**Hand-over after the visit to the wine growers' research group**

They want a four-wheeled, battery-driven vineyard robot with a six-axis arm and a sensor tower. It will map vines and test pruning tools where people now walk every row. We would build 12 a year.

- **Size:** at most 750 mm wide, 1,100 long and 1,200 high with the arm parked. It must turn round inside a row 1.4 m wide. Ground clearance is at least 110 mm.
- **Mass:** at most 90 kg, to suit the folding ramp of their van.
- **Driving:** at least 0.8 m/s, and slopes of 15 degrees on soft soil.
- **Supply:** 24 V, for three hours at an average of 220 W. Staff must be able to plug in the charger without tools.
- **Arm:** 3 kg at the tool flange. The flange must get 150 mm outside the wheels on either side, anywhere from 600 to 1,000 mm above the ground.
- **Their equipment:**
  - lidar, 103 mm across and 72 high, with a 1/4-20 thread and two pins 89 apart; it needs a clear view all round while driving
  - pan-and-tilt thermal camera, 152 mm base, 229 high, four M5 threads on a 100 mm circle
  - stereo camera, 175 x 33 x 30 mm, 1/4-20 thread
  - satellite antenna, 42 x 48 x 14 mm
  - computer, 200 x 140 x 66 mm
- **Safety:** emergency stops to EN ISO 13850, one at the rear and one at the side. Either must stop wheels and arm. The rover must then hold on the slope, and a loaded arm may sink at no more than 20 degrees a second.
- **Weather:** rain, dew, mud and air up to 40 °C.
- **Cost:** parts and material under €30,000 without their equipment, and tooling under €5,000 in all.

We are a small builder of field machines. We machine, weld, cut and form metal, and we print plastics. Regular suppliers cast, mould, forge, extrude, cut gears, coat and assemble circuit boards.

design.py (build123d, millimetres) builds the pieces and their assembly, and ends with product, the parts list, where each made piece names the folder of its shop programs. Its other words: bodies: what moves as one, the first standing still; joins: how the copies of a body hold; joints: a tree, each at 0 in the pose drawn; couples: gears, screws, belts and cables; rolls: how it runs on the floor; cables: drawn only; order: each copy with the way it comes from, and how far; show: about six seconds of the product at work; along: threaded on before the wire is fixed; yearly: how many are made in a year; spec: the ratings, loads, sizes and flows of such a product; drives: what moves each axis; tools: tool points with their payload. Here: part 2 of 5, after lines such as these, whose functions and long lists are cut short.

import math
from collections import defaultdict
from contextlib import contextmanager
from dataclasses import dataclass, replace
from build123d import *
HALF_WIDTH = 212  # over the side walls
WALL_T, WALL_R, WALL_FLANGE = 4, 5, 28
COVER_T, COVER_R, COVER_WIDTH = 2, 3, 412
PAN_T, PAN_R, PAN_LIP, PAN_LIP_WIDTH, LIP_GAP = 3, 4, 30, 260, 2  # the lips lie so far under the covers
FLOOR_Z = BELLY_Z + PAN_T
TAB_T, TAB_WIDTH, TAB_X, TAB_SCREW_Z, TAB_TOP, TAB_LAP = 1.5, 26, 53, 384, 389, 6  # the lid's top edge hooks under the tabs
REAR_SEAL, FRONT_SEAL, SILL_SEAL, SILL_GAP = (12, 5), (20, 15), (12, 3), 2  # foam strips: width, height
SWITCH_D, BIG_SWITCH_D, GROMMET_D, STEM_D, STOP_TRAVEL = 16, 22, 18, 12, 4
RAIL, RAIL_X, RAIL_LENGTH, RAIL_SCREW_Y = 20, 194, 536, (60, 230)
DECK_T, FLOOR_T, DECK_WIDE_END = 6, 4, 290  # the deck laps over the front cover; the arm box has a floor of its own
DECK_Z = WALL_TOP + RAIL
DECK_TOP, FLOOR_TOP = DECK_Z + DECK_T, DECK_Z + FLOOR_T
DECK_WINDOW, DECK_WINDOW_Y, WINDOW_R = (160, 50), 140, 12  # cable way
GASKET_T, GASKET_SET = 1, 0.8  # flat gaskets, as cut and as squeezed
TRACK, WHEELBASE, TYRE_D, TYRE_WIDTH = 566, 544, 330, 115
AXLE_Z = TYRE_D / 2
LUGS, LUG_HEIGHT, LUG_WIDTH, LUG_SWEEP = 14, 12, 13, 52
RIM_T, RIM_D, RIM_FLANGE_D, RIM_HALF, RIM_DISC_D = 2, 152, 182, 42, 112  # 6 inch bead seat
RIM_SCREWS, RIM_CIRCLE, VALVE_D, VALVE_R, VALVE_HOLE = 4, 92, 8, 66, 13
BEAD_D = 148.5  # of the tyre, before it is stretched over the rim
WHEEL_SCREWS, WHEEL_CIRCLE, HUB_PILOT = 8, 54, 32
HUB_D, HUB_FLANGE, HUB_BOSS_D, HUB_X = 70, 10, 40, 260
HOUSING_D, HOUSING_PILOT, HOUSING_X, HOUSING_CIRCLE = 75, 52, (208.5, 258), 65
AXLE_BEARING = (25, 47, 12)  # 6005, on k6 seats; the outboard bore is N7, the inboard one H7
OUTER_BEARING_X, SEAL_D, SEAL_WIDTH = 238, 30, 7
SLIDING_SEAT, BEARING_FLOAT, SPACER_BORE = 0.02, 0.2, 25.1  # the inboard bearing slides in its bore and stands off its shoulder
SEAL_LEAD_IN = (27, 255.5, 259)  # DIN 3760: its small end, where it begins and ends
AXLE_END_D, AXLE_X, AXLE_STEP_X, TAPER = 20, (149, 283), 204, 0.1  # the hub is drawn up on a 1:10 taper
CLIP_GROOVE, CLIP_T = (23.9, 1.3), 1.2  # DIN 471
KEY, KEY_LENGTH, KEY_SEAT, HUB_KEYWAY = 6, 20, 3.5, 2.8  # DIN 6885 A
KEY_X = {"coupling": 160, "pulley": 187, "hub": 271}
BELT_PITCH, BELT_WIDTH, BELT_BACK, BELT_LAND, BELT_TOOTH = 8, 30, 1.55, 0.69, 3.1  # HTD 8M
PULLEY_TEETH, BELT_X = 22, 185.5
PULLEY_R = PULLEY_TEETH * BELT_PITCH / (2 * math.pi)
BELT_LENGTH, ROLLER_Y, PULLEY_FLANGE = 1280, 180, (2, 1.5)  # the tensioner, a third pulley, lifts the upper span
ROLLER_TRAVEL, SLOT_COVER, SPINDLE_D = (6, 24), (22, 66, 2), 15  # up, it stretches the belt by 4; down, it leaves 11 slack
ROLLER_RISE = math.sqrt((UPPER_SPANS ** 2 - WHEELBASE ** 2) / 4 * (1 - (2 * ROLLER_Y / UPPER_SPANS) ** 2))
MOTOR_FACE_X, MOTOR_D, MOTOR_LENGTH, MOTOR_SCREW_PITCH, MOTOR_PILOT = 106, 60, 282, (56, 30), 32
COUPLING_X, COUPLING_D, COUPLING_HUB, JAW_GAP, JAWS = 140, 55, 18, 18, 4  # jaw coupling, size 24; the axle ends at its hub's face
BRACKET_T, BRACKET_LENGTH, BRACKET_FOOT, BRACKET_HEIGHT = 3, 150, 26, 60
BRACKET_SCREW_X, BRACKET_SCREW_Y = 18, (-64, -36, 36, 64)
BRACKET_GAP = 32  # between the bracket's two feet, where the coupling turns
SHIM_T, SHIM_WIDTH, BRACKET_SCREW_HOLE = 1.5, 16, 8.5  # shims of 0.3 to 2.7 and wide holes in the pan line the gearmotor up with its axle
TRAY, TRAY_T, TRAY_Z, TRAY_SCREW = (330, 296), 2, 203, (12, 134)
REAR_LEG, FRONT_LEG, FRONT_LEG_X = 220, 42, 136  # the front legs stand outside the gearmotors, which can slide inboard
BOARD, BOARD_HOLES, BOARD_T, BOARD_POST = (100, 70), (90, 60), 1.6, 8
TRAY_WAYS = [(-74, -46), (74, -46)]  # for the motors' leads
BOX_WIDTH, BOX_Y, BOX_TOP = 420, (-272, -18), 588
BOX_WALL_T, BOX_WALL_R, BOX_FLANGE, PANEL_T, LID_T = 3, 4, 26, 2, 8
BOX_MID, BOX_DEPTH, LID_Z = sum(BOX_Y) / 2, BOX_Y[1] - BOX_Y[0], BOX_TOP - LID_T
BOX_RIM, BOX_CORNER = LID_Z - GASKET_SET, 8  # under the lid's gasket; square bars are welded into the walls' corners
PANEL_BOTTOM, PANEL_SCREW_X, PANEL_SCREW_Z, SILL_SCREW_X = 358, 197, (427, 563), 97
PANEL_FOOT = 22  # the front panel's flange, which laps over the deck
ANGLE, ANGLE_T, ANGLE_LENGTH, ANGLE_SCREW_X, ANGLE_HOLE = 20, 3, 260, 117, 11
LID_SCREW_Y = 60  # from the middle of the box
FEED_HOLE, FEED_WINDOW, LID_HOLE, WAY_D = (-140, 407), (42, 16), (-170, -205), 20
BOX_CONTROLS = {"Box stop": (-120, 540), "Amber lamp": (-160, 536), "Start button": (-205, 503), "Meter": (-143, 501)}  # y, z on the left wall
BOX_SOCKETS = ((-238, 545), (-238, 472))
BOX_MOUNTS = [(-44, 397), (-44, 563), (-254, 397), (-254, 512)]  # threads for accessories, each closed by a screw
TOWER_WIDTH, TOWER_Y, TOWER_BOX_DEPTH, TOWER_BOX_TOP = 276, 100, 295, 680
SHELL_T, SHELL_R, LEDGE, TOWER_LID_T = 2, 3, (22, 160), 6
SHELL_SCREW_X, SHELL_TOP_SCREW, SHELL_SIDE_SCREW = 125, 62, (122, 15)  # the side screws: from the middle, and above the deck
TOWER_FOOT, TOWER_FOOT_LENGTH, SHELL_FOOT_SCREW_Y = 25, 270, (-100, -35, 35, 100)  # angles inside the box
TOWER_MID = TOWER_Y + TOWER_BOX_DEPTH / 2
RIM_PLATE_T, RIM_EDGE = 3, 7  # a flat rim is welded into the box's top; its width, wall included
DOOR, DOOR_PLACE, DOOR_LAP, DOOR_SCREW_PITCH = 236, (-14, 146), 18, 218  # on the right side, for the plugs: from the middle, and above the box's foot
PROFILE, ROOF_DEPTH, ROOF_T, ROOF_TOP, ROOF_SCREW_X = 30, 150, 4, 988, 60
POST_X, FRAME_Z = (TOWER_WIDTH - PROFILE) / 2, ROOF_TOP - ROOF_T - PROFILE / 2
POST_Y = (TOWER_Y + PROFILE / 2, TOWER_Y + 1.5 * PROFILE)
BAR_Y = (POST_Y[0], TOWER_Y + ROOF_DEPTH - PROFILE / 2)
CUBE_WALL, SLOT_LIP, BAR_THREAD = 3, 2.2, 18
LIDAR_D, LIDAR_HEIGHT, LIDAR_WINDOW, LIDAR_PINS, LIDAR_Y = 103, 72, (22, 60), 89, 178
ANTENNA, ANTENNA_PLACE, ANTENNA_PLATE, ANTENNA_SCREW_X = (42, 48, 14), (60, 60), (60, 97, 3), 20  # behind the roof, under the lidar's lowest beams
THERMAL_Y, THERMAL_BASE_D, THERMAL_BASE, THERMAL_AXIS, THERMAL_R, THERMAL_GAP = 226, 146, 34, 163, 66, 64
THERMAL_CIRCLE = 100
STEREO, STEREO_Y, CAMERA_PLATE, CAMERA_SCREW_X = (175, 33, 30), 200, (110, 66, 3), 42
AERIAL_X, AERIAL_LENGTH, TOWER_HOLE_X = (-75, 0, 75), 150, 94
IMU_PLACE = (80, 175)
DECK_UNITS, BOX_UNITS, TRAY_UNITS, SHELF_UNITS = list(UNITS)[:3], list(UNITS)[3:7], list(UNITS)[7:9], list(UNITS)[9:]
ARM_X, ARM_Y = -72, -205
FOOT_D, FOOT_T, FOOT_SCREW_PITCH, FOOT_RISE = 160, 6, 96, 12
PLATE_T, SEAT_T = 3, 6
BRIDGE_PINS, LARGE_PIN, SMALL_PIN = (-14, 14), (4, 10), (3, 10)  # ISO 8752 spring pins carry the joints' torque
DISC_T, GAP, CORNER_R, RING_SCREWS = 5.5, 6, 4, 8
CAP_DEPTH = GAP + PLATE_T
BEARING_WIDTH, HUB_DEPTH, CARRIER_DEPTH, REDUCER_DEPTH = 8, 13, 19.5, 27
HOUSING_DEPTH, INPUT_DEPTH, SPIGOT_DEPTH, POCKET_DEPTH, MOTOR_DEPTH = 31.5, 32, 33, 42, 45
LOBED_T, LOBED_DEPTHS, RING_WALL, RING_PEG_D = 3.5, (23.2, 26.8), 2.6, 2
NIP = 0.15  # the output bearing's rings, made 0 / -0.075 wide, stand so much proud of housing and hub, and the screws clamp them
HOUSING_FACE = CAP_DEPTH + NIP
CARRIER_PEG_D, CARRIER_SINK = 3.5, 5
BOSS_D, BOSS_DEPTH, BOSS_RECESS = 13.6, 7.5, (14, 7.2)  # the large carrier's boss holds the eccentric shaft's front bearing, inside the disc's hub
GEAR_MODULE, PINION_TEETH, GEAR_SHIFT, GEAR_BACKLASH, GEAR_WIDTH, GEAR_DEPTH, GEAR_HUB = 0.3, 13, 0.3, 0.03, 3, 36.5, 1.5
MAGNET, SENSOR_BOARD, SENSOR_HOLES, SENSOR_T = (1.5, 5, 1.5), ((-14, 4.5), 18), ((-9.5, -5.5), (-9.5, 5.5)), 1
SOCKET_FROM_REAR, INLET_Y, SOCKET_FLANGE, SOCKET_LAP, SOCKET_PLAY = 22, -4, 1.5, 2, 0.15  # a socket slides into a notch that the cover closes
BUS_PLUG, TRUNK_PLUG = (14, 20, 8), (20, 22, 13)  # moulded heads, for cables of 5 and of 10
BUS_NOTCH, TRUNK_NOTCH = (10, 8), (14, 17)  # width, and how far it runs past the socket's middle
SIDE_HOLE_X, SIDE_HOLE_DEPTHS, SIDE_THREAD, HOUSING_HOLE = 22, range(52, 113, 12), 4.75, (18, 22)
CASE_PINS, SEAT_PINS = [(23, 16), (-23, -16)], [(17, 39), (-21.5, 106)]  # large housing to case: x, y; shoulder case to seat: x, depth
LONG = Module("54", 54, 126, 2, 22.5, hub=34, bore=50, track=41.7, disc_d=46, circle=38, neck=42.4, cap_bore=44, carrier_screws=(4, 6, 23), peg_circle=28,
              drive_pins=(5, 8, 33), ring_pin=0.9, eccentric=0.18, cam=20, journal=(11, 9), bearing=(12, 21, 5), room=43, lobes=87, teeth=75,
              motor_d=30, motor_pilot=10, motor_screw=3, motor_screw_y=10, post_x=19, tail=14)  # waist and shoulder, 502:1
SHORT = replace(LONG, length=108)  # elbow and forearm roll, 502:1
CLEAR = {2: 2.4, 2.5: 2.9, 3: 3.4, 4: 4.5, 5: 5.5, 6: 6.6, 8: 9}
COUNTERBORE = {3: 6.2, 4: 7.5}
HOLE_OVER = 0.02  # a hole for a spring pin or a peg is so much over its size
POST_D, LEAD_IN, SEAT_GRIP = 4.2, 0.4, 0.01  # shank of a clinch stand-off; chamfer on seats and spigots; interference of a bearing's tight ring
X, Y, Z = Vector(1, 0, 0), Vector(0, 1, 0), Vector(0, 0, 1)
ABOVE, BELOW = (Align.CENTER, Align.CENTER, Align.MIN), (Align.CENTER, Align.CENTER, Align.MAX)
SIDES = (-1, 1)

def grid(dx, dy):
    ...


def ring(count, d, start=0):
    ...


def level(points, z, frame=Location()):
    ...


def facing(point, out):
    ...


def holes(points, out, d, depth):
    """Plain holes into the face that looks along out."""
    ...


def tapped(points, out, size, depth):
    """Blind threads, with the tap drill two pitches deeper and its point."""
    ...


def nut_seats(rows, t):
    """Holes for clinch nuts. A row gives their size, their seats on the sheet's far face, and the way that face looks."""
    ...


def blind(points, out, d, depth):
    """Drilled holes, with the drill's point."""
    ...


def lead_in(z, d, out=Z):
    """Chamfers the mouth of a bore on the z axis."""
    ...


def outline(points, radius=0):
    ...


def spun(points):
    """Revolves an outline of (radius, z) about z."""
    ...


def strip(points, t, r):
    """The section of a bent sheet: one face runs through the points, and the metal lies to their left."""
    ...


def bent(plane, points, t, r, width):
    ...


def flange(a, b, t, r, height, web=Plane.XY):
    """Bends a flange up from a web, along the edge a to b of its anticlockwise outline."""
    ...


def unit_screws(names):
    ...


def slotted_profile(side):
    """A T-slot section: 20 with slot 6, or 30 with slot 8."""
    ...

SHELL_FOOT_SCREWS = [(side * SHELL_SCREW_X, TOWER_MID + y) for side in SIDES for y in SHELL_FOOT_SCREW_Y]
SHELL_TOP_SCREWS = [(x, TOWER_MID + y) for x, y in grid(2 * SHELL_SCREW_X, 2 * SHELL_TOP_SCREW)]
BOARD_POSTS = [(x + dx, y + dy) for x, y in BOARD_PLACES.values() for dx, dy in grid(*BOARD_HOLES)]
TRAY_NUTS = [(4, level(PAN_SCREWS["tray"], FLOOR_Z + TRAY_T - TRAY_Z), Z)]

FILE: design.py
def make_board_tray():
    """The floor of the equipment bay, on three legs; its top face is z = 0."""
    (w, d), drop, inset = TRAY, TRAY_Z - FLOOR_Z, COVER_R + TRAY_T
    foot = TRAY_SCREW[1] - 9
    with BuildPart() as tray:
        for x, end, leg in ((0, -1, REAR_LEG), (-FRONT_LEG_X, 1, FRONT_LEG), (FRONT_LEG_X, 1, FRONT_LEG)):
            bent(Plane.YZ.offset(x), [(end * foot, -drop), (end * d / 2, -drop), (end * d / 2, 0), (0, 0)][::end], TRAY_T, COVER_R, leg)
        with BuildSketch():
            RectangleRounded(w, d - 2 * inset - 4, 6)
        extrude(amount=-TRAY_T)
        nut_seats(TRAY_NUTS, TRAY_T)
        holes(level(BOARD_POSTS, 0), Z, POST_D, TRAY_T)
        holes(level(TRAY_WAYS, 0), Z, GROMMET_D, TRAY_T)
        holes(level(unit_screws(TRAY_UNITS), 0), Z, CLEAR[4], TRAY_T)
    return tray.part


def make_base_board():
    with BuildPart() as board:
        with BuildSketch():
            RectangleRounded(*BOARD, 3)
        extrude(amount=BOARD_T)
        holes(level(grid(*BOARD_HOLES), BOARD_T), Z, 3.2, BOARD_T)
    return board.part


# ================================================================ wheels: z runs outward along the axle, from the middle of the robot
def carcass(inset, foot):
    """A section of the tyre from bead to bead: its outside, or the air room that lies inset within it."""
    crown, w, bead, lip = TYRE_D / 2 - LUG_HEIGHT, TYRE_WIDTH / 2, BEAD_D / 2 - inset, RIM_FLANGE_D / 2 + 1
    z = w - 9 - 0.7 * inset
    r = math.sqrt((crown - inset) ** 2 - z ** 2)
    with BuildSketch(Plane.XZ) as section:
        with BuildLine():
            ThreePointArc((r, -z), (crown - inset, 0), (r, z))
            for side in SIDES:
                ThreePointArc((r, side * z), (crown - 33, side * (w - 1 - inset)), (lip, side * foot))
            Polyline((lip, foot), (bead + 3, foot), (bead, foot - 3), (bead, 3 - foot), (bead + 3, -foot), (lip, -foot))
        make_face()
    return section.sketch


def make_tyre():
    """Lug tyre, centred on z = 0."""
    r, w, half, lean = TYRE_D / 2, TYRE_WIDTH / 2, LUG_WIDTH / 2, LUG_SWEEP / 2
    with BuildPart() as lug:
        spun([(r, -12), (r, 12), (r - 3, 34), (r - 8, w - 3), (r - 26, w), (r - 32, w - 10), (r - 32, -12)])
        bar = [(-lean - half, -7), (-lean + half - 2, -9), (half + 2, 24), (lean + half, w + 2), (lean - half - 2, w + 2), (-half - 1, 27)]
        extrude(Plane((0, 0, 0), x_dir=-X, z_dir=Y) * outline(bar), r + 1, mode=Mode.INTERSECT)
    lugs = lug.part, mirror(lug.part, Plane.XY)
    with BuildPart() as tyre:  # the inner tube is drawn as part of the carcass
        revolve(carcass(0, RIM_HALF), Axis.Z)
        add([lugs[k % 2].rotate(Axis.Z, 180 * k / LUGS, transform=True) for k in range(2 * LUGS)], clean=False)
        revolve(carcass(5, RIM_HALF - 9), Axis.Z, mode=Mode.SUBTRACT, clean=False)
    return tyre.part


RIM_PROFILE = [(RIM_FLANGE_D / 2, RIM_HALF), (RIM_D / 2, RIM_HALF), (RIM_D / 2, 14), (RIM_DISC_D / 2, 0), (HUB_PILOT / 2 + 0.15, 0)]
RIM_R = 4
RIM_CONE = Vector(RIM_PROFILE[2][0] - RIM_PROFILE[3][0], 0, RIM_PROFILE[2][1]).normalized()
VALVE_SEAT, VALVE_WAY = X * RIM_DISC_D / 2 + RIM_CONE * (VALVE_R - RIM_DISC_D / 2) / RIM_CONE.X, RIM_CONE.cross(Y)


def rim_section():
    return strip(RIM_PROFILE[::-1], RIM_T, RIM_R)


def make_rim_half():
    with BuildPart() as rim:
        revolve(Plane.XZ * rim_section(), Axis.Z)
        holes(level(ring(WHEEL_SCREWS, WHEEL_CIRCLE) + ring(RIM_SCREWS, RIM_CIRCLE, 45), RIM_T), Z, CLEAR[5], RIM_T)
        holes([VALVE_SEAT - VALVE_WAY], -VALVE_WAY, VALVE_HOLE, RIM_T + 2)
    return rim.part


def make_tyre_valve():
    """The inner tube's angled stem, which lies in the rim's well."""
    with BuildPart() as valve:
        with Locations((VALVE_R, 0, 0)):
            Sphere(VALVE_D / 2 + 0.2)
            Cylinder(VALVE_D / 2, 32, align=ABOVE)
            Cylinder(VALVE_D / 2 - 0.5, BEAD_D / 2 - VALVE_R, rotation=(0, 90, 0), align=ABOVE)
    return valve.part


def keyway(z0, z1):
    with Locations((0, 0, z0)):
        Box(AXLE_END_D / 2 + HUB_KEYWAY, KEY, z1 - z0, align=(Align.MIN, Align.CENTER, Align.MIN), mode=Mode.SUBTRACT)


HUB_FACE = TRACK / 2 - RIM_T
HUB_END = TRACK / 2 + RIM_T


def taper_r(x):
    return (AXLE_END_D - TAPER * (x - SEAL_LEAD_IN[2])) / 2


def make_hub():
    """The end screw draws it up the taper, which then holds 80 N m without the key."""
    back = HUB_FACE - HUB_FLANGE
    with BuildPart() as hub:
        spun([(taper_r(HUB_X), HUB_X), (HUB_BOSS_D / 2, HUB_X), (HUB_BOSS_D / 2, back), (HUB_D / 2, back), (HUB_D / 2, HUB_FACE), (HUB_PILOT / 2, HUB_FACE),
              (HUB_PILOT / 2, HUB_END - 0.8), (HUB_PILOT / 2 - 0.8, HUB_END), (taper_r(HUB_END), HUB_END)])
        keyway(HUB_X, HUB_END)
        holes(level(ring(WHEEL_SCREWS, WHEEL_CIRCLE), HUB_FACE), Z, 5, HUB_FLANGE)
    return hub.part


def make_axle():
    end, seat, land, groove = AXLE_END_D / 2, AXLE_BEARING[0] / 2, SEAL_D / 2, CLIP_GROOVE[0] / 2
    (z0, z1), clip, shoulder, c = AXLE_X, HOUSING_X[0], OUTER_BEARING_X + AXLE_BEARING[2], 0.8
    small, land_end, taper_start = SEAL_LEAD_IN
    with BuildPart() as axle:
        spun([(0, z0), (end - c, z0), (end, z0 + c), (end, AXLE_STEP_X), (seat - c, AXLE_STEP_X), (seat, AXLE_STEP_X + c), (seat, clip - CLIP_GROOVE[1]),
              (groove, clip - CLIP_GROOVE[1]), (groove, clip), (seat, clip), (seat, shoulder), (land - c, shoulder), (land, shoulder + c), (land, land_end),
              (small / 2, taper_start), (end, taper_start), (taper_r(z1 - c), z1 - c), (taper_r(z1) - c, z1), (0, z1)])
        with BuildSketch(Plane.YZ.offset(end - KEY_SEAT)):
            with Locations(*[(0, z) for z in KEY_X.values()]):
                SlotOverall(KEY_LENGTH, KEY, rotation=90)
        extrude(amount=KEY_SEAT, mode=Mode.SUBTRACT)
        tapped([(0, 0, z1)], Z, 8, 17)
    return axle.part


def make_key():
    with BuildPart() as key:
        with BuildSketch(Plane.YZ.offset(AXLE_END_D / 2 - KEY_SEAT)):
            SlotOverall(KEY_LENGTH, KEY, rotation=90)
        extrude(amount=KEY)
    return key.part


def make_circlip():
    with BuildPart() as clip:
        with BuildSketch():
            with Locations((-0.6, 0)):
                Circle(CLIP_GROOVE[0] / 2 + 2.4)
            with Locations(*[(CLIP_GROOVE[0] / 2 + 1.4, side * 3.4) for side in SIDES]):
                Circle(2.4)
                Circle(1, mode=Mode.SUBTRACT)
            Circle(CLIP_GROOVE[0] / 2, mode=Mode.SUBTRACT)
            with Locations((CLIP_GROOVE[0] / 2, 0)):
                Rectangle(10, 2.4, mode=Mode.SUBTRACT)
        extrude(amount=-CLIP_T)
    return clip.part


def make_axle_housing():
    (z0, z1), seat, shoulder = HOUSING_X, (AXLE_BEARING[1] - SEAT_GRIP) / 2, AXLE_BEARING[1] / 2 - 2.5
    sliding, floor = (AXLE_BEARING[1] + SLIDING_SEAT) / 2, z0 + AXLE_BEARING[2] + BEARING_FLOAT
    with BuildPart() as housing:
        spun([(sliding, z0), (HOUSING_PILOT / 2 - 0.5, z0), (HOUSING_PILOT / 2, z0 + 0.5), (HOUSING_PILOT / 2, HALF_WIDTH), (HOUSING_D / 2, HALF_WIDTH),
              (HOUSING_D / 2, z1 - 3), (HOUSING_D / 2 - 3, z1), (seat, z1), (seat, OUTER_BEARING_X), (shoulder, OUTER_BEARING_X), (shoulder, floor), (sliding, floor)])
        lead_in(z0, 2 * sliding, -Z)
        lead_in(z1, 2 * seat)
        tapped(level(ring(4, HOUSING_CIRCLE, 45), HALF_WIDTH), -Z, 5, 13.5)
    return housing.part


def make_bearing_spacer():
    """Lies between the inner rings, and backs the one that is pressed on last."""
    z0, z1, bore, r = HOUSING_X[0] + AXLE_BEARING[2], OUTER_BEARING_X, SPACER_BORE / 2, SEAL_D / 2
    with BuildPart() as spacer:
        spun([(bore, z0), (r, z0), (r, z1), (bore, z1)])
        lead_in(z1, SPACER_BORE)
    return spacer.part


def make_shaft_seal():
    inside, outside = SEAL_D / 2, AXLE_BEARING[1] / 2
    with BuildPart() as seal:
        spun([(inside, 2), (inside + 2, 1), (inside + 3, SEAL_WIDTH - 2), (outside - 1.5, SEAL_WIDTH - 2), (outside - 1.5, 0), (outside, 0),
              (outside, SEAL_WIDTH), (inside + 1, SEAL_WIDTH), (inside, 3)])
    return seal.part


BELT_FLANK = [(-2.8, 0), (-1.4, BELT_TOOTH), (1.4, BELT_TOOTH), (2.8, 0)]  # along the belt, depth below the land
PULLEY_FACE = BELT_WIDTH / 2 + 1
SET_SCREW_LENGTH = 10


def toothed_rim():
    tip, (rise, t) = PULLEY_R - BELT_LAND, PULLEY_FLANGE
    with BuildSketch() as teeth:
        Circle(tip)
        with PolarLocations(tip, PULLEY_TEETH):
            Polygon((0.5, -3.3), (0.5, 3.3), (-BELT_TOOTH - 0.3, 1.6), (-BELT_TOOTH - 0.3, -1.6), align=None, mode=Mode.SUBTRACT)
    extrude(teeth.sketch, PULLEY_FACE, both=True)
    with Locations(*[(0, 0, side * (PULLEY_FACE + t / 2)) for side in SIDES]):
        Cylinder(PULLEY_R + rise, t)


def make_pulley():
    """Centred on the belt."""
    tip = PULLEY_R - BELT_LAND
    with BuildPart() as pulley:
        toothed_rim()
        Cylinder(AXLE_END_D / 2, 80, mode=Mode.SUBTRACT)
        keyway(-40, 40)
        holes([(tip, 0, KEY_X["pulley"] - BELT_X)], X, 5, tip - AXLE_END_D / 2)
    return pulley.part


def make_tensioner_roller():
    with BuildPart() as roller:  # its two ball bearings are left out
        toothed_rim()
        Cylinder(SPINDLE_D / 2 + 0.03, 80, mode=Mode.SUBTRACT)
    return roller.part


def jaws(count, start):
    """Sectors between the coupling's bore and its rim; jaws and the spider's legs take turns."""
    pitch = 360 / (4 * JAWS)
    with BuildSketch() as sectors:
        with PolarLocations(0, count, start):
            Polygon((0, 0), *[(COUPLING_D, side * COUPLING_D * math.tan(math.radians(pitch / 2))) for side in SIDES], align=None)
        Circle(COUPLING_D / 2, mode=Mode.INTERSECT)
        Circle(AXLE_END_D / 2 + 6, mode=Mode.SUBTRACT)
    return sectors.sketch


def make_coupling_hub():
    """z = 0 is the middle of the coupling. The other hub is the same piece, turned over about x."""
    face = JAW_GAP / 2
    with BuildPart() as hub:
        with Locations((0, 0, face)):
            Cylinder(COUPLING_D / 2, COUPLING_HUB, align=ABOVE)
        extrude(Plane.XY.offset(face) * jaws(JAWS, 90 / JAWS), 2 - JAW_GAP)
        holes([(0, 0, face)], -Z, AXLE_END_D, COUPLING_HUB)
        keyway(face, face + COUPLING_HUB)
        holes([(COUPLING_D / 2, 0, face + COUPLING_HUB / 2)], X, 5, (COUPLING_D - AXLE_END_D) / 2)
    return hub.part


def make_coupling_spider():
    with BuildPart() as spider:
        with BuildSketch():
            add(jaws(2 * JAWS, 0))
            Circle(AXLE_END_D / 2 + 6.1)
            Circle(AXLE_END_D / 2 + 2, mode=Mode.SUBTRACT)
        extrude(amount=JAW_GAP / 2 - 0.5, both=True)
    return spider.part


def make_set_screw():
    with BuildPart() as screw:
        Cylinder(2.5, SET_SCREW_LENGTH, align=BELOW)
        with BuildSketch():
            RegularPolygon(1.25, 6, major_radius=False)
        extrude(amount=-3, mode=Mode.SUBTRACT)
    return screw.part


BELT_WHEELS = [Vector(WHEELBASE / 2, 0), Vector(-WHEELBASE / 2, 0), Vector(ROLLER_Y, ROLLER_RISE)]  # clockwise, from the lower span
BELT_SPANS = [b - a for a, b in zip(BELT_WHEELS, BELT_WHEELS[1:] + BELT_WHEELS[:1])]
BELT_WRAPS = [PULLEY_R * math.radians(a.get_angle(b)) for a, b in zip(BELT_SPANS, BELT_SPANS[1:] + BELT_SPANS[:1])]


def belt_point(s, h):
    """The place s along the belt, and h outside the pitch line."""
    s %= BELT_LENGTH
    for start, span, wrap in zip(BELT_WHEELS, BELT_SPANS, BELT_WRAPS):
        if s <= span.length + wrap + 1e-6:
            out = Z.cross(span.normalized()).rotate(Axis.Z, -math.degrees(max(s - span.length, 0) / PULLEY_R))
            return start + span.normalized() * min(s, span.length) + out * (PULLEY_R + h)
        s -= span.length + wrap


def make_belt():
    inside = [belt_point(s + u, -BELT_LAND - depth) for s in range(0, BELT_LENGTH, BELT_PITCH) for u, depth in BELT_FLANK]
    with BuildPart() as belt:
        with BuildSketch():
            Polygon(*[(p.X, p.Y) for p in BELT_WHEELS[::-1]], align=None)
            offset(amount=PULLEY_R + BELT_BACK)
            Polygon(*[(p.X, p.Y) for p in inside[::-1]], align=None, mode=Mode.SUBTRACT)
        extrude(amount=BELT_WIDTH / 2, both=True)
    return belt.part


def roller_frame():
    """In the belt's frame, with a groove under the first tooth that lies on it."""
    s = BELT_PITCH * math.ceil((BELT_SPANS[0].length + BELT_WRAPS[0] + BELT_SPANS[1].length) / BELT_PITCH)
    return Plane(BELT_WHEELS[2], x_dir=belt_point(s, 0) - BELT_WHEELS[2], z_dir=Z).location


def make_roller_spindle():
    """Stands on the wall's inner face."""
    r, middle, half = SPINDLE_D / 2, HALF_WIDTH - WALL_T - BELT_X, PULLEY_FACE + PULLEY_FLANGE[1] + 0.1
    with BuildPart() as spindle:
        spun([(4, 0), (2 * r, 0), (2 * r, middle - half), (r, middle - half), (r, middle + half), (10, middle + half), (10, middle + half + 2), (0, middle + half + 2), (0, 16), (4, 16)])
    return spindle.part


def make_gearmotor():
    """Its output face is z = 0; the planetary stage, the motor, the brake and the encoder lie along -x."""
    r = MOTOR_D / 2
    with BuildPart() as motor:
        Box(76, MOTOR_D, MOTOR_D + 4, align=BELOW)  # bevel head
        fillet(motor.edges().filter_by(Axis.Z), 5)
        Cylinder(MOTOR_PILOT / 2, BRACKET_T, align=ABOVE)
        for start, length, radius in ((30, 72, r - 0.5), (102, 4, r - 2), (106, 122, r - 0.5), (228, 30, r - 2), (258, MOTOR_LENGTH - 258, r - 6)):
            with Locations(facing((-start, 0, -r - 2), -X)):
                Cylinder(radius, length, align=ABOVE)
        holes([(0, 0, BRACKET_T)], Z, AXLE_END_D + 0.06, 40)
        holes([(0, 0, -20)], Z, AXLE_END_D + 20, 10)
        holes(level(grid(*MOTOR_SCREW_PITCH), 0), Z, 5, 12)
    return motor.part


def make_gearmotor_shaft():
    end = COUPLING_X - JAW_GAP / 2 - MOTOR_FACE_X
    with BuildPart() as shaft:
        spun([(0, -36), (AXLE_END_D / 2, -36), (AXLE_END_D / 2, -29.9), (AXLE_END_D / 2 + 9, -29.9), (AXLE_END_D / 2 + 9, -20.1), (AXLE_END_D / 2, -20.1),
              (AXLE_END_D / 2, end - 0.8), (AXLE_END_D / 2 - 0.8, end), (0, end)])
        with Locations((AXLE_END_D / 2 - KEY_SEAT + KEY / 2, 0, end - 1)):
            Box(KEY, KEY, 17, align=BELOW)
    return shaft.part


BRACKET_BOTTOM = FLOOR_Z + SHIM_T - AXLE_Z
BRACKET_NUTS = [(5, [(y, BRACKET_BOTTOM + BRACKET_T, BRACKET_SCREW_X) for y in BRACKET_SCREW_Y], Y)]


def make_motor_bracket():
    """Its upright lies on the gearmotor's face, z = 0; its two feet point outward, one on each side of the coupling."""
    bottom = BRACKET_BOTTOM
    with BuildPart() as bracket:
        with BuildSketch():
            with Locations((0, bottom + PAN_R + BRACKET_T)):
                Rectangle(BRACKET_LENGTH, BRACKET_HEIGHT - PAN_R - BRACKET_T, align=(Align.CENTER, Align.MIN))
        extrude(amount=BRACKET_T)
        for start, end in ((-BRACKET_LENGTH / 2, -BRACKET_GAP / 2), (BRACKET_GAP / 2, BRACKET_LENGTH / 2)):
            flange((start, bottom), (end, bottom), BRACKET_T, PAN_R, BRACKET_FOOT)
        holes([(0, 0, BRACKET_T)], Z, MOTOR_PILOT + 0.3, BRACKET_T)
        holes(level(grid(*MOTOR_SCREW_PITCH), BRACKET_T), Z, CLEAR[5], BRACKET_T)
        nut_seats(BRACKET_NUTS, BRACKET_T)
    return bracket.part


def make_motor_shim():
    """The pack is picked in steps of 0.1, and drawn as one sheet at the middle of its range"""
    with BuildPart() as shim:
        with BuildSketch():
            RectangleRounded(SHIM_WIDTH, BRACKET_LENGTH, 2)
        extrude(amount=SHIM_T)
        holes([(0, y, SHIM_T) for y in BRACKET_SCREW_Y], Z, CLEAR[5], SHIM_T)
    return shim.part


# ================================================================ arm box
BOX_FOOT_SCREWS = [(side * RAIL_X, -y) for side in SIDES for y in RAIL_SCREW_Y]
ANGLE_Y = BOX_Y[0] + PANEL_T + ANGLE_HOLE
LID_SIDE_SCREWS = [(x, BOX_MID + y) for x, y in grid(2 * PANEL_SCREW_X, 2 * LID_SCREW_Y)]
LID_ANGLE_SCREWS = [(0, ANGLE_Y), (ANGLE_SCREW_X, ANGLE_Y), *[(x, 2 * BOX_MID - ANGLE_Y) for x in (-ANGLE_SCREW_X, 0, ANGLE_SCREW_X)]]
FLOOR_ANGLE_SCREWS = [(side * ANGLE_SCREW_X, ANGLE_Y) for side in SIDES]
FOOT_SCREWS = grid(FOOT_SCREW_PITCH, FOOT_SCREW_PITCH)
PANEL_SCREWS = [(side * PANEL_SCREW_X, z) for side in SIDES for z in PANEL_SCREW_Z]
TOP_SCREW = (0, BOX_RIM - ANGLE_HOLE)
SILL_SCREWS = [(side * SILL_SCREW_X, DECK_Z - ANGLE_HOLE) for side in SIDES]
FLOOR_WINDOW, FLOOR_WINDOW_PLACE, FLOOR_COLLAR = (50, 40), (-15, -100), 8  # cable way, with a collar that no water on the floor gets over
BOX_NUT_Z = BOX_WIDTH / 2 - PANEL_SCREW_X
BOX_WALL_NUTS = [*[(5, [(side * (BOX_DEPTH / 2 - PANEL_T - BOX_WALL_T), z, BOX_NUT_Z) for z in PANEL_SCREW_Z], -X * side) for side in SIDES],
                 (5, [(side * LID_SCREW_Y, BOX_RIM - BOX_WALL_T, BOX_NUT_Z) for side in SIDES], -Y)]
BOX_MOUNT_NUTS = [(5, [(y - BOX_MID, z, BOX_WALL_T) for y, z in BOX_MOUNTS], Z)]
PANEL_NUTS = [(3, [(side * TAB_X, TAB_SCREW_Z, 0) for side in SIDES], -Z)]
ANGLE_NUTS = [(5, [(k * ANGLE_SCREW_X, ANGLE_HOLE, ANGLE_T) for k in (-1, 0, 1)], Z), (5, [(k * SILL_SCREW_X, ANGLE_T, ANGLE_HOLE) for k in (-1, 0, 1)], Y)]


def make_box_floor():
    with BuildPart() as floor:
        with BuildSketch():
            with Locations((0, BOX_MID)):
                RectangleRounded(2 * RAIL_X + RAIL, BOX_DEPTH - 2 * PANEL_T - 2, 3)
            with Locations(FLOOR_WINDOW_PLACE):
                RectangleRounded(*FLOOR_WINDOW, WINDOW_R, mode=Mode.SUBTRACT)
        extrude(amount=FLOOR_T)
        holes(level(BOX_FOOT_SCREWS + FLOOR_ANGLE_SCREWS, FLOOR_T), Z, CLEAR[5], FLOOR_T)
        holes(level(unit_screws(BOX_UNITS), FLOOR_T), Z, CLEAR[4], FLOOR_T)
    return floor.part


def make_box_wall(controls):
    """Lies in x (from the middle of the box) and y (height); z points inward."""
    w = BOX_DEPTH / 2 - PANEL_T
    x, low, high = w - BOX_CORNER, FLOOR_TOP + BOX_CORNER, BOX_RIM - BOX_CORNER
    foot_z = BOX_WIDTH / 2 - RAIL_X
    with BuildPart() as wall:
        with Locations((0, (low + high) / 2, 0)):
            Box(2 * x, high - low, BOX_WALL_T, align=ABOVE)
        for a, b in (((-x, FLOOR_TOP), (x, FLOOR_TOP)), ((w, low), (w, high)), ((x, BOX_RIM), (-x, BOX_RIM)), ((-w, high), (-w, low))):
            flange(a, b, BOX_WALL_T, BOX_WALL_R, BOX_FLANGE)
        nut_seats(BOX_WALL_NUTS, BOX_WALL_T)
        feet = [-y - BOX_MID for y in RAIL_SCREW_Y]
        holes([(u, FLOOR_TOP, foot_z) for u in feet], -Y, CLEAR[5], BOX_WALL_T)
        holes([(u, BOX_RIM, foot_z) for u in feet], Y, 10, BOX_WALL_T)  # the driver's way to the screws below
        if controls:
            nut_seats(BOX_MOUNT_NUTS, BOX_WALL_T)
            for name, (y, z) in [*BOX_CONTROLS.items(), *[("Socket", p) for p in BOX_SOCKETS]]:
                holes([(y - BOX_MID, z, 0)], -Z, (BIG_SWITCH_D if name == "Box stop" else SWITCH_D) + 0.2, BOX_WALL_T)
    return wall.part

BOX_CORNERS = [(side * (BOX_DEPTH / 2 - PANEL_T - BOX_CORNER / 2), z) for side in SIDES for z in (FLOOR_TOP + BOX_CORNER / 2, BOX_RIM - BOX_CORNER / 2)]


def make_box_corner():
    """Fills the relief between two flanges of a wall."""
    with BuildPart() as corner:
        Box(BOX_CORNER, BOX_CORNER, BOX_FLANGE, align=ABOVE)
    return corner.part


def make_box_panel(rear):
    foot = DECK_TOP + SILL_GAP
    bottom = PANEL_BOTTOM if rear else foot + COVER_R + PANEL_T
    with BuildPart() as panel:
        with BuildSketch() as plan:
            with Locations((0, (bottom + BOX_RIM) / 2)):
                Rectangle(BOX_WIDTH, BOX_RIM - bottom)
            fillet(plan.vertices() if rear else plan.vertices().group_by(Axis.Y)[-1], 2)
        extrude(amount=PANEL_T)
        if not rear:
            flange((-BOX_WIDTH / 2, foot), (BOX_WIDTH / 2, foot), PANEL_T, COVER_R, PANEL_FOOT)
        holes(level([*PANEL_SCREWS, TOP_SCREW] + (SILL_SCREWS if rear else []), PANEL_T), Z, CLEAR[5], PANEL_T)
        if rear:
            with BuildSketch():
                with Locations(FEED_HOLE):
                    RectangleRounded(*FEED_WINDOW, 2)
            extrude(amount=PANEL_T, mode=Mode.SUBTRACT)
            nut_seats(PANEL_NUTS, PANEL_T)
    return panel.part


def make_box_angle():
    with BuildPart() as angle:
        extrude(Plane.YZ * outline([(0, 0), (ANGLE, 0), (ANGLE, ANGLE_T), (ANGLE_T, ANGLE_T), (ANGLE_T, ANGLE), (0, ANGLE)]), ANGLE_LENGTH / 2, both=True)
        nut_seats(ANGLE_NUTS, ANGLE_T)
    return angle.part


def make_box_lid():
    """The plate that carries the arm."""
    with BuildPart() as lid:
        with BuildSketch():
            with Locations((0, BOX_MID)):
                RectangleRounded(BOX_WIDTH, BOX_DEPTH, 4)
        extrude(amount=LID_T)
        holes(level(LID_SIDE_SCREWS + LID_ANGLE_SCREWS, LID_T), Z, CLEAR[5], LID_T)
        holes(level(FOOT_SCREWS, LID_T, Pos(ARM_X, ARM_Y)), Z, 6, LID_T)
        holes([(*LID_HOLE, LID_T)], Z, WAY_D, LID_T)
    return lid.part


def make_box_gasket():
    """Under the lid, on the walls' flanges, the angles and the panels' edges; thin and broad, so that it doesn't give under the arm."""
    with BuildPart() as gasket:
        with BuildSketch():
            with Locations((0, BOX_MID)):
                RectangleRounded(BOX_WIDTH, BOX_DEPTH, 4)
                RectangleRounded(BOX_WIDTH - 2 * BOX_FLANGE, BOX_DEPTH - 2 * (PANEL_T + ANGLE), 4, mode=Mode.SUBTRACT)
        extrude(amount=GASKET_T)
        holes(level(LID_SIDE_SCREWS + LID_ANGLE_SCREWS, GASKET_T), Z, CLEAR[5], GASKET_T)
    return gasket.part


# ================================================================ tower
SHELL_Z, SHELL_TOP = DECK_TOP + GASKET_SET, TOWER_BOX_TOP - TOWER_LID_T - GASKET_SET
POSTS = [(side * POST_X, y) for side in SIDES for y in POST_Y]
ROOF_SCREWS = [(side * ROOF_SCREW_X, y) for side in SIDES for y in BAR_Y]
CAMERA_SCREWS = [(side * CAMERA_SCREW_X, BAR_Y[1]) for side in SIDES]
ANTENNA_SCREWS = [(ANTENNA_PLACE[0] + side * ANTENNA_SCREW_X, BAR_Y[0]) for side in SIDES]
THERMAL_SCREWS = ring(4, THERMAL_CIRCLE, 45)
IMU_SCREWS = [(0, -12), (0, 12)]
TOWER_WAYS = [(side * TOWER_HOLE_X, POST_Y[1]) for side in SIDES]
RIM_NUTS = [(4, level(SHELL_TOP_SCREWS, 0), -Z)]
DOOR_FRAME = Plane((TOWER_WIDTH / 2, *DOOR_PLACE), x_dir=Y, z_dir=X).location
DOOR_SCREWS = [(i * DOOR_SCREW_PITCH / 2, j * DOOR_SCREW_PITCH / 2) for i in (-1, 0, 1) for j in (-1, 0, 1) if i or j]
DOOR_NUTS = [(4, level(DOOR_SCREWS, -SHELL_T, DOOR_FRAME), -X)]
SHELL_SIDE_SCREWS = [(TOWER_WIDTH / 2, side * SHELL_SIDE_SCREW[0], SHELL_SIDE_SCREW[1]) for side in SIDES]
TOWER_FOOT_NUTS = [(5, [(y, ANGLE_T, z) for _, y, z in SHELL_SIDE_SCREWS], Y)]
QUARTER_INCH, TRIPOD_SCREW = 6.35, 11.1  # 1/4-20 UNC tripod thread


def door_opening():
    with BuildSketch() as opening:
        RectangleRounded(DOOR - 2 * DOOR_LAP, DOOR - 2 * DOOR_LAP, WINDOW_R)
    return opening.sketch


def make_tower_shell(door):
    """One side and one end of the tower box; two are welded at their free edges."""
    w, d = TOWER_WIDTH / 2, TOWER_BOX_DEPTH / 2
    with BuildPart() as shell:
        extrude(strip([(-w, -d), (w, -d), (w, d - SHELL_T)], SHELL_T, SHELL_R), SHELL_TOP - SHELL_Z)
        holes(SHELL_SIDE_SCREWS, X, CLEAR[5], SHELL_T)
        if door:
            extrude(DOOR_FRAME * door_opening(), -SHELL_T, mode=Mode.SUBTRACT)
            nut_seats(DOOR_NUTS, SHELL_T)
    return shell.part


def make_tower_door(gasket=False):
    """With the door off, a hand reaches every plug in the box. Its gasket has the same outline."""
    t = GASKET_T if gasket else SHELL_T
    with BuildPart() as door:
        with BuildSketch():
            RectangleRounded(DOOR, DOOR, 6)
            if gasket:
                add(door_opening(), mode=Mode.SUBTRACT)
        extrude(amount=t)
        holes(level(DOOR_SCREWS, t), Z, CLEAR[4], t)
    return door.part


def tower_frame(inset, ledge):
    """A flat frame round the box's plan, with a ledge of that width and length on each side."""
    with BuildSketch() as opening:
        with Locations((0, TOWER_MID)):
            Rectangle(TOWER_WIDTH - 2 * RIM_EDGE, TOWER_BOX_DEPTH - 2 * RIM_EDGE)
        with Locations(*[(side * TOWER_WIDTH / 2, TOWER_MID) for side in SIDES]):
            Rectangle(2 * ledge[0], ledge[1], mode=Mode.SUBTRACT)
        fillet(opening.vertices(), 2)
    with BuildSketch() as frame:
        with Locations((0, TOWER_MID)):
            RectangleRounded(TOWER_WIDTH - 2 * inset, TOWER_BOX_DEPTH - 2 * inset, SHELL_R)
        add(opening.sketch, mode=Mode.SUBTRACT)
    return frame.sketch


def make_tower_rim():
    """Carries the lid's nuts and its gasket."""
    with BuildPart() as rim:
        extrude(tower_frame(SHELL_T, LEDGE), RIM_PLATE_T)
        nut_seats(RIM_NUTS, RIM_PLATE_T)
        holes([(x, y, RIM_PLATE_T) for x, y in SHELL_FOOT_SCREWS if abs(y - TOWER_MID) < LEDGE[1] / 2], Z, 11, RIM_PLATE_T)  # the driver's way to the screws below
    return rim.part


def make_tower_gasket(foot):
    """Under the box and its feet, or under its lid."""
    ledge, points, size = ((SHELL_T + TOWER_FOOT, TOWER_BOX_DEPTH), SHELL_FOOT_SCREWS, 5) if foot else (LEDGE, SHELL_TOP_SCREWS, 4)
    with BuildPart() as gasket:
        extrude(tower_frame(0, ledge), GASKET_T)
        holes(level(points, GASKET_T), Z, CLEAR[size], GASKET_T)
    return gasket.part


def make_tower_foot():
    """Its heel is y = z = 0. With the leads unplugged and the four side screws out, the tower lifts off its feet."""
    size, t = TOWER_FOOT, ANGLE_T
    with BuildPart() as foot:
        extrude(Plane.YZ * outline([(0, 0), (size, 0), (size, t), (t, t), (t, size), (0, size)]), TOWER_FOOT_LENGTH / 2, both=True)
        holes([(x, TOWER_WIDTH / 2 - SHELL_T - SHELL_SCREW_X, t) for x in SHELL_FOOT_SCREW_Y], Z, CLEAR[5], t)
        nut_seats(TOWER_FOOT_NUTS, t)
    return foot.part


def make_tower_lid():
    t = TOWER_LID_T
    with BuildPart() as lid:
        with BuildSketch():
            with Locations((0, TOWER_MID)):
                RectangleRounded(TOWER_WIDTH, TOWER_BOX_DEPTH, 3)
        extrude(amount=t)
        holes(level(POSTS, t), Z, CLEAR[8], t)
        holes(level(SHELL_TOP_SCREWS, t), Z, CLEAR[4], t)
        holes(level(THERMAL_SCREWS, t, Pos(0, THERMAL_Y)), Z, CLEAR[5], t)
        holes(level([(x, POST_Y[0]) for x in AERIAL_X], t), Z, 6, t)
        holes(level([(0, THERMAL_Y), *TOWER_WAYS], t), Z, WAY_D, t)
    return lid.part


def make_tower_bar(length):
    with BuildPart() as bar:
        extrude(slotted_profile(PROFILE), length / 2, both=True)
        for side in SIDES:
            holes([(0, 0, side * length / 2)], Z * side, 8, BAR_THREAD)
    return bar.part


def make_corner_cube():
    """Screws leave through its +x, +y and -z faces."""
    with BuildPart() as cube:
        Box(PROFILE, PROFILE, PROFILE)
        chamfer(cube.edges(), 1)
        for out in (-X, -Y, Z):
            holes([out * PROFILE / 2], out, 19, PROFILE - CUBE_WALL)
            holes([out * PROFILE / 2], out, CLEAR[8], PROFILE)
    return cube.part


def make_slot_nut():
    """z = 0 is the face of the profile."""
    with BuildPart() as nut:
        extrude(Plane.YZ * outline([(-7, -SLOT_LIP), (-7, -5), (-4.2, -8), (4.2, -8), (7, -5), (7, -SLOT_LIP), (3.9, -SLOT_LIP), (3.9, -0.6), (-3.9, -0.6), (-3.9, -SLOT_LIP)]), 10, both=True)
        holes([(0, 0, 0)], Z, 4, 8)
    return nut.part


def make_roof():
    with BuildPart() as roof:
        with BuildSketch():
            with Locations((0, TOWER_Y + ROOF_DEPTH / 2)):
                RectangleRounded(TOWER_WIDTH, ROOF_DEPTH, 2)
        extrude(amount=ROOF_T)
        holes(level(ROOF_SCREWS, ROOF_T) + level(IMU_SCREWS, ROOF_T, Pos(*IMU_PLACE)), Z, CLEAR[4], ROOF_T)
        holes([(0, LIDAR_Y, ROOF_T)], Z, CLEAR[6], ROOF_T)
        holes([(side * LIDAR_PINS / 2, LIDAR_Y, ROOF_T) for side in SIDES], Z, 4.2, ROOF_T)
    return roof.part


def make_lidar_base():
    r, (low, _) = LIDAR_D / 2, LIDAR_WINDOW
    with BuildPart() as base:
        spun([(0, 0), (r - 1, 0), (r, 1), (r, low), (6, low), (6, low + 12), (0, low + 12)])
        with Locations(*[(side * LIDAR_PINS / 2, 0, 0) for side in SIDES]):
            Cylinder(2, 3, align=BELOW)  # locating pins
        with Locations(facing((0, 2 - r, low / 2), -Y)):
            Cylinder(6, 12, align=ABOVE)  # cable outlet
        holes([(0, 0, 0)], -Z, QUARTER_INCH, 9)
    return base.part


def make_lidar_window():
    r, (low, _) = LIDAR_D / 2 - 0.3, LIDAR_WINDOW
    with BuildPart() as window:
        spun([(r - 2, low), (r, low), (r, LIDAR_HEIGHT), (0, LIDAR_HEIGHT), (0, LIDAR_HEIGHT - 8), (r - 2, LIDAR_HEIGHT - 8)])
    return window.part


def make_lidar_rotor():
    r, low = LIDAR_D / 2 - 5, LIDAR_WINDOW[0]
    with BuildPart() as rotor:
        spun([(6.03, low + 0.1), (r, low + 0.1), (r, LIDAR_HEIGHT - 8.1), (0, LIDAR_HEIGHT - 8.1), (0, low + 12.1), (6.03, low + 12.1)])
        holes([(side * 14, r, low + 21) for side in SIDES], Y, 24, 10)  # the lenses of lasers and receivers
    return rotor.part


def make_antenna_plate():
    """Reaches back from under the roof's rear bar."""
    w, d, t = ANTENNA_PLATE
    with BuildPart() as plate:
        with BuildSketch():
            with Locations((ANTENNA_PLACE[0], BAR_Y[0] + PROFILE / 2 - d / 2)):
                RectangleRounded(w, d, 6)
        extrude(amount=t)
        holes(level(ANTENNA_SCREWS, t), Z, CLEAR[4], t)
    return plate.part


def make_antenna():
    with BuildPart() as antenna:
        with BuildSketch():
            RectangleRounded(*ANTENNA[:2], 12)
        extrude(amount=ANTENNA[2])
        fillet(antenna.edges().group_by(Axis.Z)[-1], 8)
    return antenna.part


def make_aerial():
    with BuildPart() as aerial:
        with BuildSketch():
            Ellipse(6, 4.5)
        extrude(amount=AERIAL_LENGTH + 6)
        split(bisect_by=Plane((0, 0, AERIAL_LENGTH), z_dir=(-0.7, 0, 1)), keep=Keep.BOTTOM)
        Cylinder(3, 9, align=BELOW)
    return aerial.part


def make_thermal_base():
    r = THERMAL_BASE_D / 2
    with BuildPart() as base:
        spun([(0, 0), (r + 3, 0), (r + 3, 5), (r, 8), (r, THERMAL_BASE), (30, THERMAL_BASE), (30, THERMAL_BASE + 10), (34, THERMAL_BASE + 10), (34, THERMAL_BASE + 14), (0, THERMAL_BASE + 14)])
        holes(level(THERMAL_SCREWS, 0), -Z, 5, 12)
    return base.part


def seam(r, z):
    """The groove where two shells of a moulded housing meet."""
    revolve(Plane.XZ * outline([(r - 1, z - 0.5), (r + 2, z - 0.5), (r + 2, z + 0.5), (r - 1, z + 0.5)]), Axis.Z, mode=Mode.SUBTRACT)


def make_thermal_yoke():
    r, low, big = THERMAL_BASE_D / 2, THERMAL_BASE + 0.1, THERMAL_R
    with BuildPart() as yoke:
        with BuildSketch(Plane.XZ):
            with BuildLine():
                Polyline((0, THERMAL_AXIS + big), (0, low + 14), (34.1, low + 14), (34.1, low + 9.8), (30.03, low + 9.8), (30.03, low), (r, low))
                ThreePointArc((r, low), (big + 1.5, (low + THERMAL_AXIS) / 2), (big, THERMAL_AXIS))
                RadiusArc((big, THERMAL_AXIS), (0, THERMAL_AXIS + big), -big)
            make_face()
        revolve(axis=Axis.Z)
        with Locations((0, 0, THERMAL_AXIS - big - 12)):
            Box(THERMAL_GAP, 3 * r, 3 * big, align=ABOVE, mode=Mode.SUBTRACT)
        with Locations((0, 0, THERMAL_AXIS)):
            Cylinder(12.03, THERMAL_GAP + 20.2, rotation=(0, 90, 0), mode=Mode.SUBTRACT)
        seam(big, THERMAL_AXIS)
    return yoke.part


def make_thermal_head():
    with BuildPart() as head:
        Sphere(THERMAL_R, rotation=(0, 90, 0))
        Box(THERMAL_GAP - 2, 3 * THERMAL_R, 3 * THERMAL_R, mode=Mode.INTERSECT)
        Cylinder(12, THERMAL_GAP + 20, rotation=(0, 90, 0))
        seam(THERMAL_R, 0)
        holes([(0, THERMAL_R, 0)], Y, 38, 8)  # the lens window
    return head.part


def make_stereo_camera():
    """Hangs from z = 0 and looks along y."""
    w, d, h = STEREO
    with BuildPart() as camera:
        with BuildSketch(Plane.XZ):
            with Locations((0, -h / 2)):
                SlotOverall(w, h)
        extrude(amount=d / 2, both=True)
        holes([(side * 60, d / 2, -h / 2) for side in SIDES], Y, 20, 2)  # lenses, 120 apart
        holes([(0, 0, 0)], Z, QUARTER_INCH, 9)
    return camera.part


def make_camera_plate():
    w, d, t = CAMERA_PLATE
    with BuildPart() as plate:
        with BuildSketch():
            with Locations((0, BAR_Y[1] + PROFILE / 2 - d / 2)):
                RectangleRounded(w, d, 6)
        extrude(amount=t)
        holes(level(CAMERA_SCREWS, t), Z, CLEAR[4], t)
        holes([(0, STEREO_Y, t)], Z, CLEAR[6], t)
    return plate.part


def make_imu():
    with BuildPart() as imu:
        Box(34, 40, 16, align=BELOW)
        fillet(imu.edges().filter_by(Axis.Z), 4)
        holes(level(IMU_SCREWS, 0), Z, 4, 9)
    return imu.part


# ================================================================ servo modules
def gear_outline(teeth, shift):
    """Involute teeth, 20 degrees, the first one on +x."""
    pitch_r, angle = GEAR_MODULE * teeth / 2, math.radians(20)
    base, root, tip = pitch_r * math.cos(angle), pitch_r - GEAR_MODULE * (1.25 - shift), pitch_r + GEAR_MODULE * (1 + shift)
    involute = lambda a: math.tan(a) - a
    thick = (GEAR_MODULE * (math.pi / 2 + 2 * shift * math.tan(angle)) - GEAR_BACKLASH) / (2 * pitch_r)
    radii = [root + (tip - root) * k / 3 for k in range(4)]
    flank = [(r, thick + involute(angle) - involute(math.acos(min(base / r, 1)))) for r in radii]
    tooth = [(r, -a) for r, a in flank] + flank[::-1]
    return outline([(r * math.cos(a + 2 * math.pi * k / teeth), r * math.sin(a + 2 * math.pi * k / teeth)) for k in range(teeth) for r, a in tooth])


def ring_holes(m, z, d, depth):
    holes(level(ring(RING_SCREWS, m.circle), z), Z, d, depth)


def ring_pins(m, turn=0):
    """Between the screws of the large discs; friction alone holds on the small ones."""
    return ring(2 * m.large, m.circle, turn + 180 / RING_SCREWS)


def pin_holes(points, pin, t, z=None):
    """For spring pins, through a plate t thick."""
    if points:
        holes(level(points, t if z is None else z), Z, pin[0] + HOLE_OVER, t)


def pin_seats(points, out, pin, proud):
    """Blind holes for spring pins that stand so far out of them."""
    blind(points, out, pin[0] + HOLE_OVER, pin[1] - proud + 0.3)


def carrier_screws(m):
    return ring(*m.carrier_screws[1:])


def carrier_pegs(m):
    return ring(3, m.peg_circle, 180 / m.carrier_screws[1])


def make_output_disc(m):
    r, neck, hub, end, size = m.disc_d / 2, m.neck / 2, m.hub / 2, NIP - HUB_DEPTH, m.carrier_screws[0]
    relief = [(m.shoulder, 0.5 - CAP_DEPTH), (neck, 0.5 - CAP_DEPTH)] * (neck > m.shoulder)
    with BuildPart() as disc:
        spun([(0, 0), (0, end), (hub - LEAD_IN, end), (hub, end + LEAD_IN), (hub, -CAP_DEPTH), (m.shoulder, -CAP_DEPTH), *relief,
              (neck, -DISC_T), (r, -DISC_T), (r, -LEAD_IN), (r - LEAD_IN, 0)])
        if m.large:
            tapped(level(ring(RING_SCREWS, m.circle), 0), Z, 3, 5.75)
            pin_seats(level(ring_pins(m), 0), Z, SMALL_PIN, PLATE_T)
            blind([(0, 0, end)], -Z, BOSS_RECESS[0], -end - BOSS_RECESS[1])
            holes([(0, 0, 0)], Z, 3, BOSS_RECESS[1])  # a screw in this thread jacks the disc off the carrier
        else:
            ring_holes(m, 0, 3, DISC_T)
        holes(level(carrier_screws(m), 0), Z, CLEAR[size], HUB_DEPTH)
        holes(level(carrier_screws(m), 0), Z, COUNTERBORE[size], CARRIER_SINK)
        holes(level(carrier_pegs(m), 0), Z, CARRIER_PEG_D, HUB_DEPTH)
    return disc.part


def make_roller_outer(m):
    p, c, h = m.track / 2 + 0.25, BEARING_WIDTH / 2, 2.1
    with BuildPart() as outer:
        spun([(p, 0), (m.bore / 2, 0), (m.bore / 2, 2 * c), (p, 2 * c), (p, c + h), (p + h, c), (p, c - h)])
    return outer.part


def make_roller_inner(m):
    p, c, h = m.track / 2, BEARING_WIDTH / 2, 2.1
    with BuildPart() as inner:  # the row of crossed rollers is drawn as one ridge, without its seals
        spun([(m.hub / 2, 0), (p - 0.25, 0), (p - 0.25, c - h), (p, c - h), (p + h, c), (p, c + h), (p - 0.25, c + h), (p - 0.25, 2 * c), (m.hub / 2, 2 * c)])
    return inner.part


def ring_pegs(m):
    return ring(4, m.bore - RING_WALL)


def make_pin_ring(m):
    pins = m.bore / 2 - RING_WALL
    with BuildPart() as pin_ring:
        with BuildSketch(Plane.XY.offset(-REDUCER_DEPTH)):
            Circle(m.bore / 2)
            Circle(pins, mode=Mode.SUBTRACT)
            with PolarLocations(pins, m.lobes + 1):
                Circle(m.ring_pin / 2)
        extrude(amount=REDUCER_DEPTH - CAP_DEPTH - BEARING_WIDTH)
        with Locations(*level(ring_pegs(m), -REDUCER_DEPTH)):
            Cylinder(RING_PEG_D / 2, 4.3, align=BELOW)
    return pin_ring.part


def make_lobed_disc(m):
    pins, n, stand_off = m.bore / 2 - RING_WALL, m.lobes + 1, m.ring_pin / 2 + 0.04
    points = []
    for k in range(4 * m.lobes):  # the path of the ring's pins, less their radius
        t = 2 * math.pi * (k - 1) / (4 * m.lobes)
        slow, fast = Vector(math.cos(t), math.sin(t)), Vector(math.cos(n * t), math.sin(n * t))
        points.append(slow * pins - fast * m.eccentric - (slow * pins - fast * m.eccentric * n).normalized() * stand_off)
    points.append(points[0])
    lobes = Wire([Edge.make_three_point_arc(*points[k:k + 3]) for k in range(0, len(points) - 1, 2)])
    with BuildPart() as disc:
        extrude(Face(lobes), LOBED_T, dir=Z)
        holes([(0, 0, 0)], -Z, m.cam + 0.04, LOBED_T)
        holes(level(ring(*m.drive_pins[1:]), 0), -Z, m.drive_pins[0] + 2 * m.eccentric + 0.06, LOBED_T)
    return disc.part


def gear_hub_d(m):
    """Of the gear's hub and the shaft's collar, which hold the rear bearing's inner ring between them."""
    return m.bearing[0] + 0.3 * (m.bearing[1] - m.bearing[0])


def make_eccentric_shaft(m):
    seat, collar, step = m.bearing[0] / 2, gear_hub_d(m) / 2, m.bearing[2] - INPUT_DEPTH
    journal, tip, root = m.journal[0] / 2, -m.journal[1] - 0.1, -CARRIER_DEPTH - 0.1
    with BuildPart() as shaft:  # the journal and each cam are drawn as one with their needle cages
        spun([(0, -GEAR_DEPTH), (seat, -GEAR_DEPTH), (seat, step), (collar, step), (collar, root), (journal, root), (journal, tip), (0, tip)])
        with Locations(*[(side * m.eccentric, 0, -depth) for side, depth in zip((1, -1), LOBED_DEPTHS)]):
            Cylinder(m.cam / 2, LOBED_T, align=ABOVE)
        holes([(0, 0, 0)], Z, 2.6, GEAR_DEPTH)
    return shaft.part


MAGNET_DEPTH = GEAR_DEPTH + 0.3


def make_pin_carrier(m):
    """The reducer's output: drive pins, and a stem through the eccentric shaft, whose tip centres the angle sensor's magnet."""
    seat, tip, end, journal = -CAP_DEPTH - BEARING_WIDTH, MAGNET[0] / 2 - 0.02, -MAGNET_DEPTH - MAGNET[2], m.journal[0] / 2 + 0.03
    top = [(BOSS_D / 2, -HUB_DEPTH), (BOSS_D / 2, -BOSS_DEPTH), (0, -BOSS_DEPTH)] if m.large else [(0, -HUB_DEPTH)]
    with BuildPart() as carrier:
        spun([(0, end), (tip, end), (tip, -MAGNET_DEPTH), (1, -MAGNET_DEPTH), (1, -m.journal[1]), (journal, -m.journal[1]), (journal, -CARRIER_DEPTH),
              (m.shoulder, -CARRIER_DEPTH), (m.shoulder, seat), (m.hub / 2, seat), (m.hub / 2, -HUB_DEPTH), *top])
        with Locations(*level(ring(*m.drive_pins[1:]), -CARRIER_DEPTH)):
            Cylinder(m.drive_pins[0] / 2, LOBED_DEPTHS[1] - CARRIER_DEPTH, align=BELOW)
        with Locations(*level(carrier_pegs(m), -HUB_DEPTH)):
            Cylinder(CARRIER_PEG_D / 2, 4, align=ABOVE)
        holes(level(carrier_screws(m), -HUB_DEPTH), Z, m.carrier_screws[0], CARRIER_DEPTH - HUB_DEPTH)
    return carrier.part


RING_PEG_HOLE = RING_PEG_D + HOLE_OVER
CASE_PIN_PROUD = 5  # out of the gear housing


def gear_bore(m):
    """Ground, and pressed on the eccentric shaft."""
    return m.bearing[0] - 0.02


def input_seat(m):
    return m.bearing[1] - SEAT_GRIP


def make_gear_wheel(m):
    with BuildPart() as wheel:
        extrude(gear_outline(m.teeth, -GEAR_SHIFT), GEAR_WIDTH)
        Cylinder(gear_hub_d(m) / 2, GEAR_WIDTH + GEAR_HUB, align=ABOVE)
        holes([(0, 0, 0)], -Z, gear_bore(m), GEAR_WIDTH + GEAR_HUB)
    return wheel.part


def housing_holes():
    return [(side * HOUSING_HOLE[0], -LONG.side / 2, -HOUSING_HOLE[1]) for side in SIDES]


def housing_pilot(m):
    return m.room - 0.06


def make_gear_housing(m):
    with BuildPart() as housing:
        with BuildSketch(Plane.XY.offset(-HOUSING_FACE)):
            RectangleRounded(m.side, m.side, CORNER_R)
        extrude(amount=HOUSING_FACE - HOUSING_DEPTH)
        with Locations((0, 0, -HOUSING_DEPTH)):
            Cylinder(housing_pilot(m) / 2, SPIGOT_DEPTH - HOUSING_DEPTH, align=BELOW)  # centres the motor case
        holes([(0, 0, 0)], Z, m.bore, REDUCER_DEPTH)
        holes([(0, 0, 0)], Z, input_seat(m), INPUT_DEPTH)
        holes([(0, 0, 0)], Z, m.bearing[1] - 1.5, SPIGOT_DEPTH)
        lead_in(-HOUSING_FACE, m.bore)
        lead_in(-REDUCER_DEPTH, input_seat(m))
        holes(level(m.corners, 0), Z, CLEAR[3], HOUSING_DEPTH)
        holes(level(ring_pegs(m), -REDUCER_DEPTH), Z, RING_PEG_HOLE, SPIGOT_DEPTH - REDUCER_DEPTH)
        if m.large:
            tapped(housing_holes(), -Y, 3, SIDE_THREAD)
            pin_seats(level(CASE_PINS, -HOUSING_DEPTH), -Z, LARGE_PIN, CASE_PIN_PROUD)
    return housing.part


def motor_screws(m):
    return [(m.centres, side * m.motor_screw_y) for side in SIDES]


def side_holes(side, out=0):
    return [(k * SIDE_HOLE_X, side * (LONG.side / 2 + out), -depth) for depth in SIDE_HOLE_DEPTHS for k in SIDES]


def case_pocket(m):
    with BuildSketch() as pocket:
        RectangleRounded(m.side - 2 * m.wall, m.side - 2 * m.wall, m.motor_d / 2 + 0.6)
    return pocket.sketch


def sockets(m):
    """Side and y. The bus enters a short module by a second socket, so that no lead crosses a corner that a link sweeps."""
    return [(-1, 0), (1, INLET_Y)] if m is SHORT else [(-1, 0)]


def plug_size(m):
    return TRUNK_PLUG if m is LONG else BUS_PLUG


def notch(m):
    return TRUNK_NOTCH if m is LONG else BUS_NOTCH
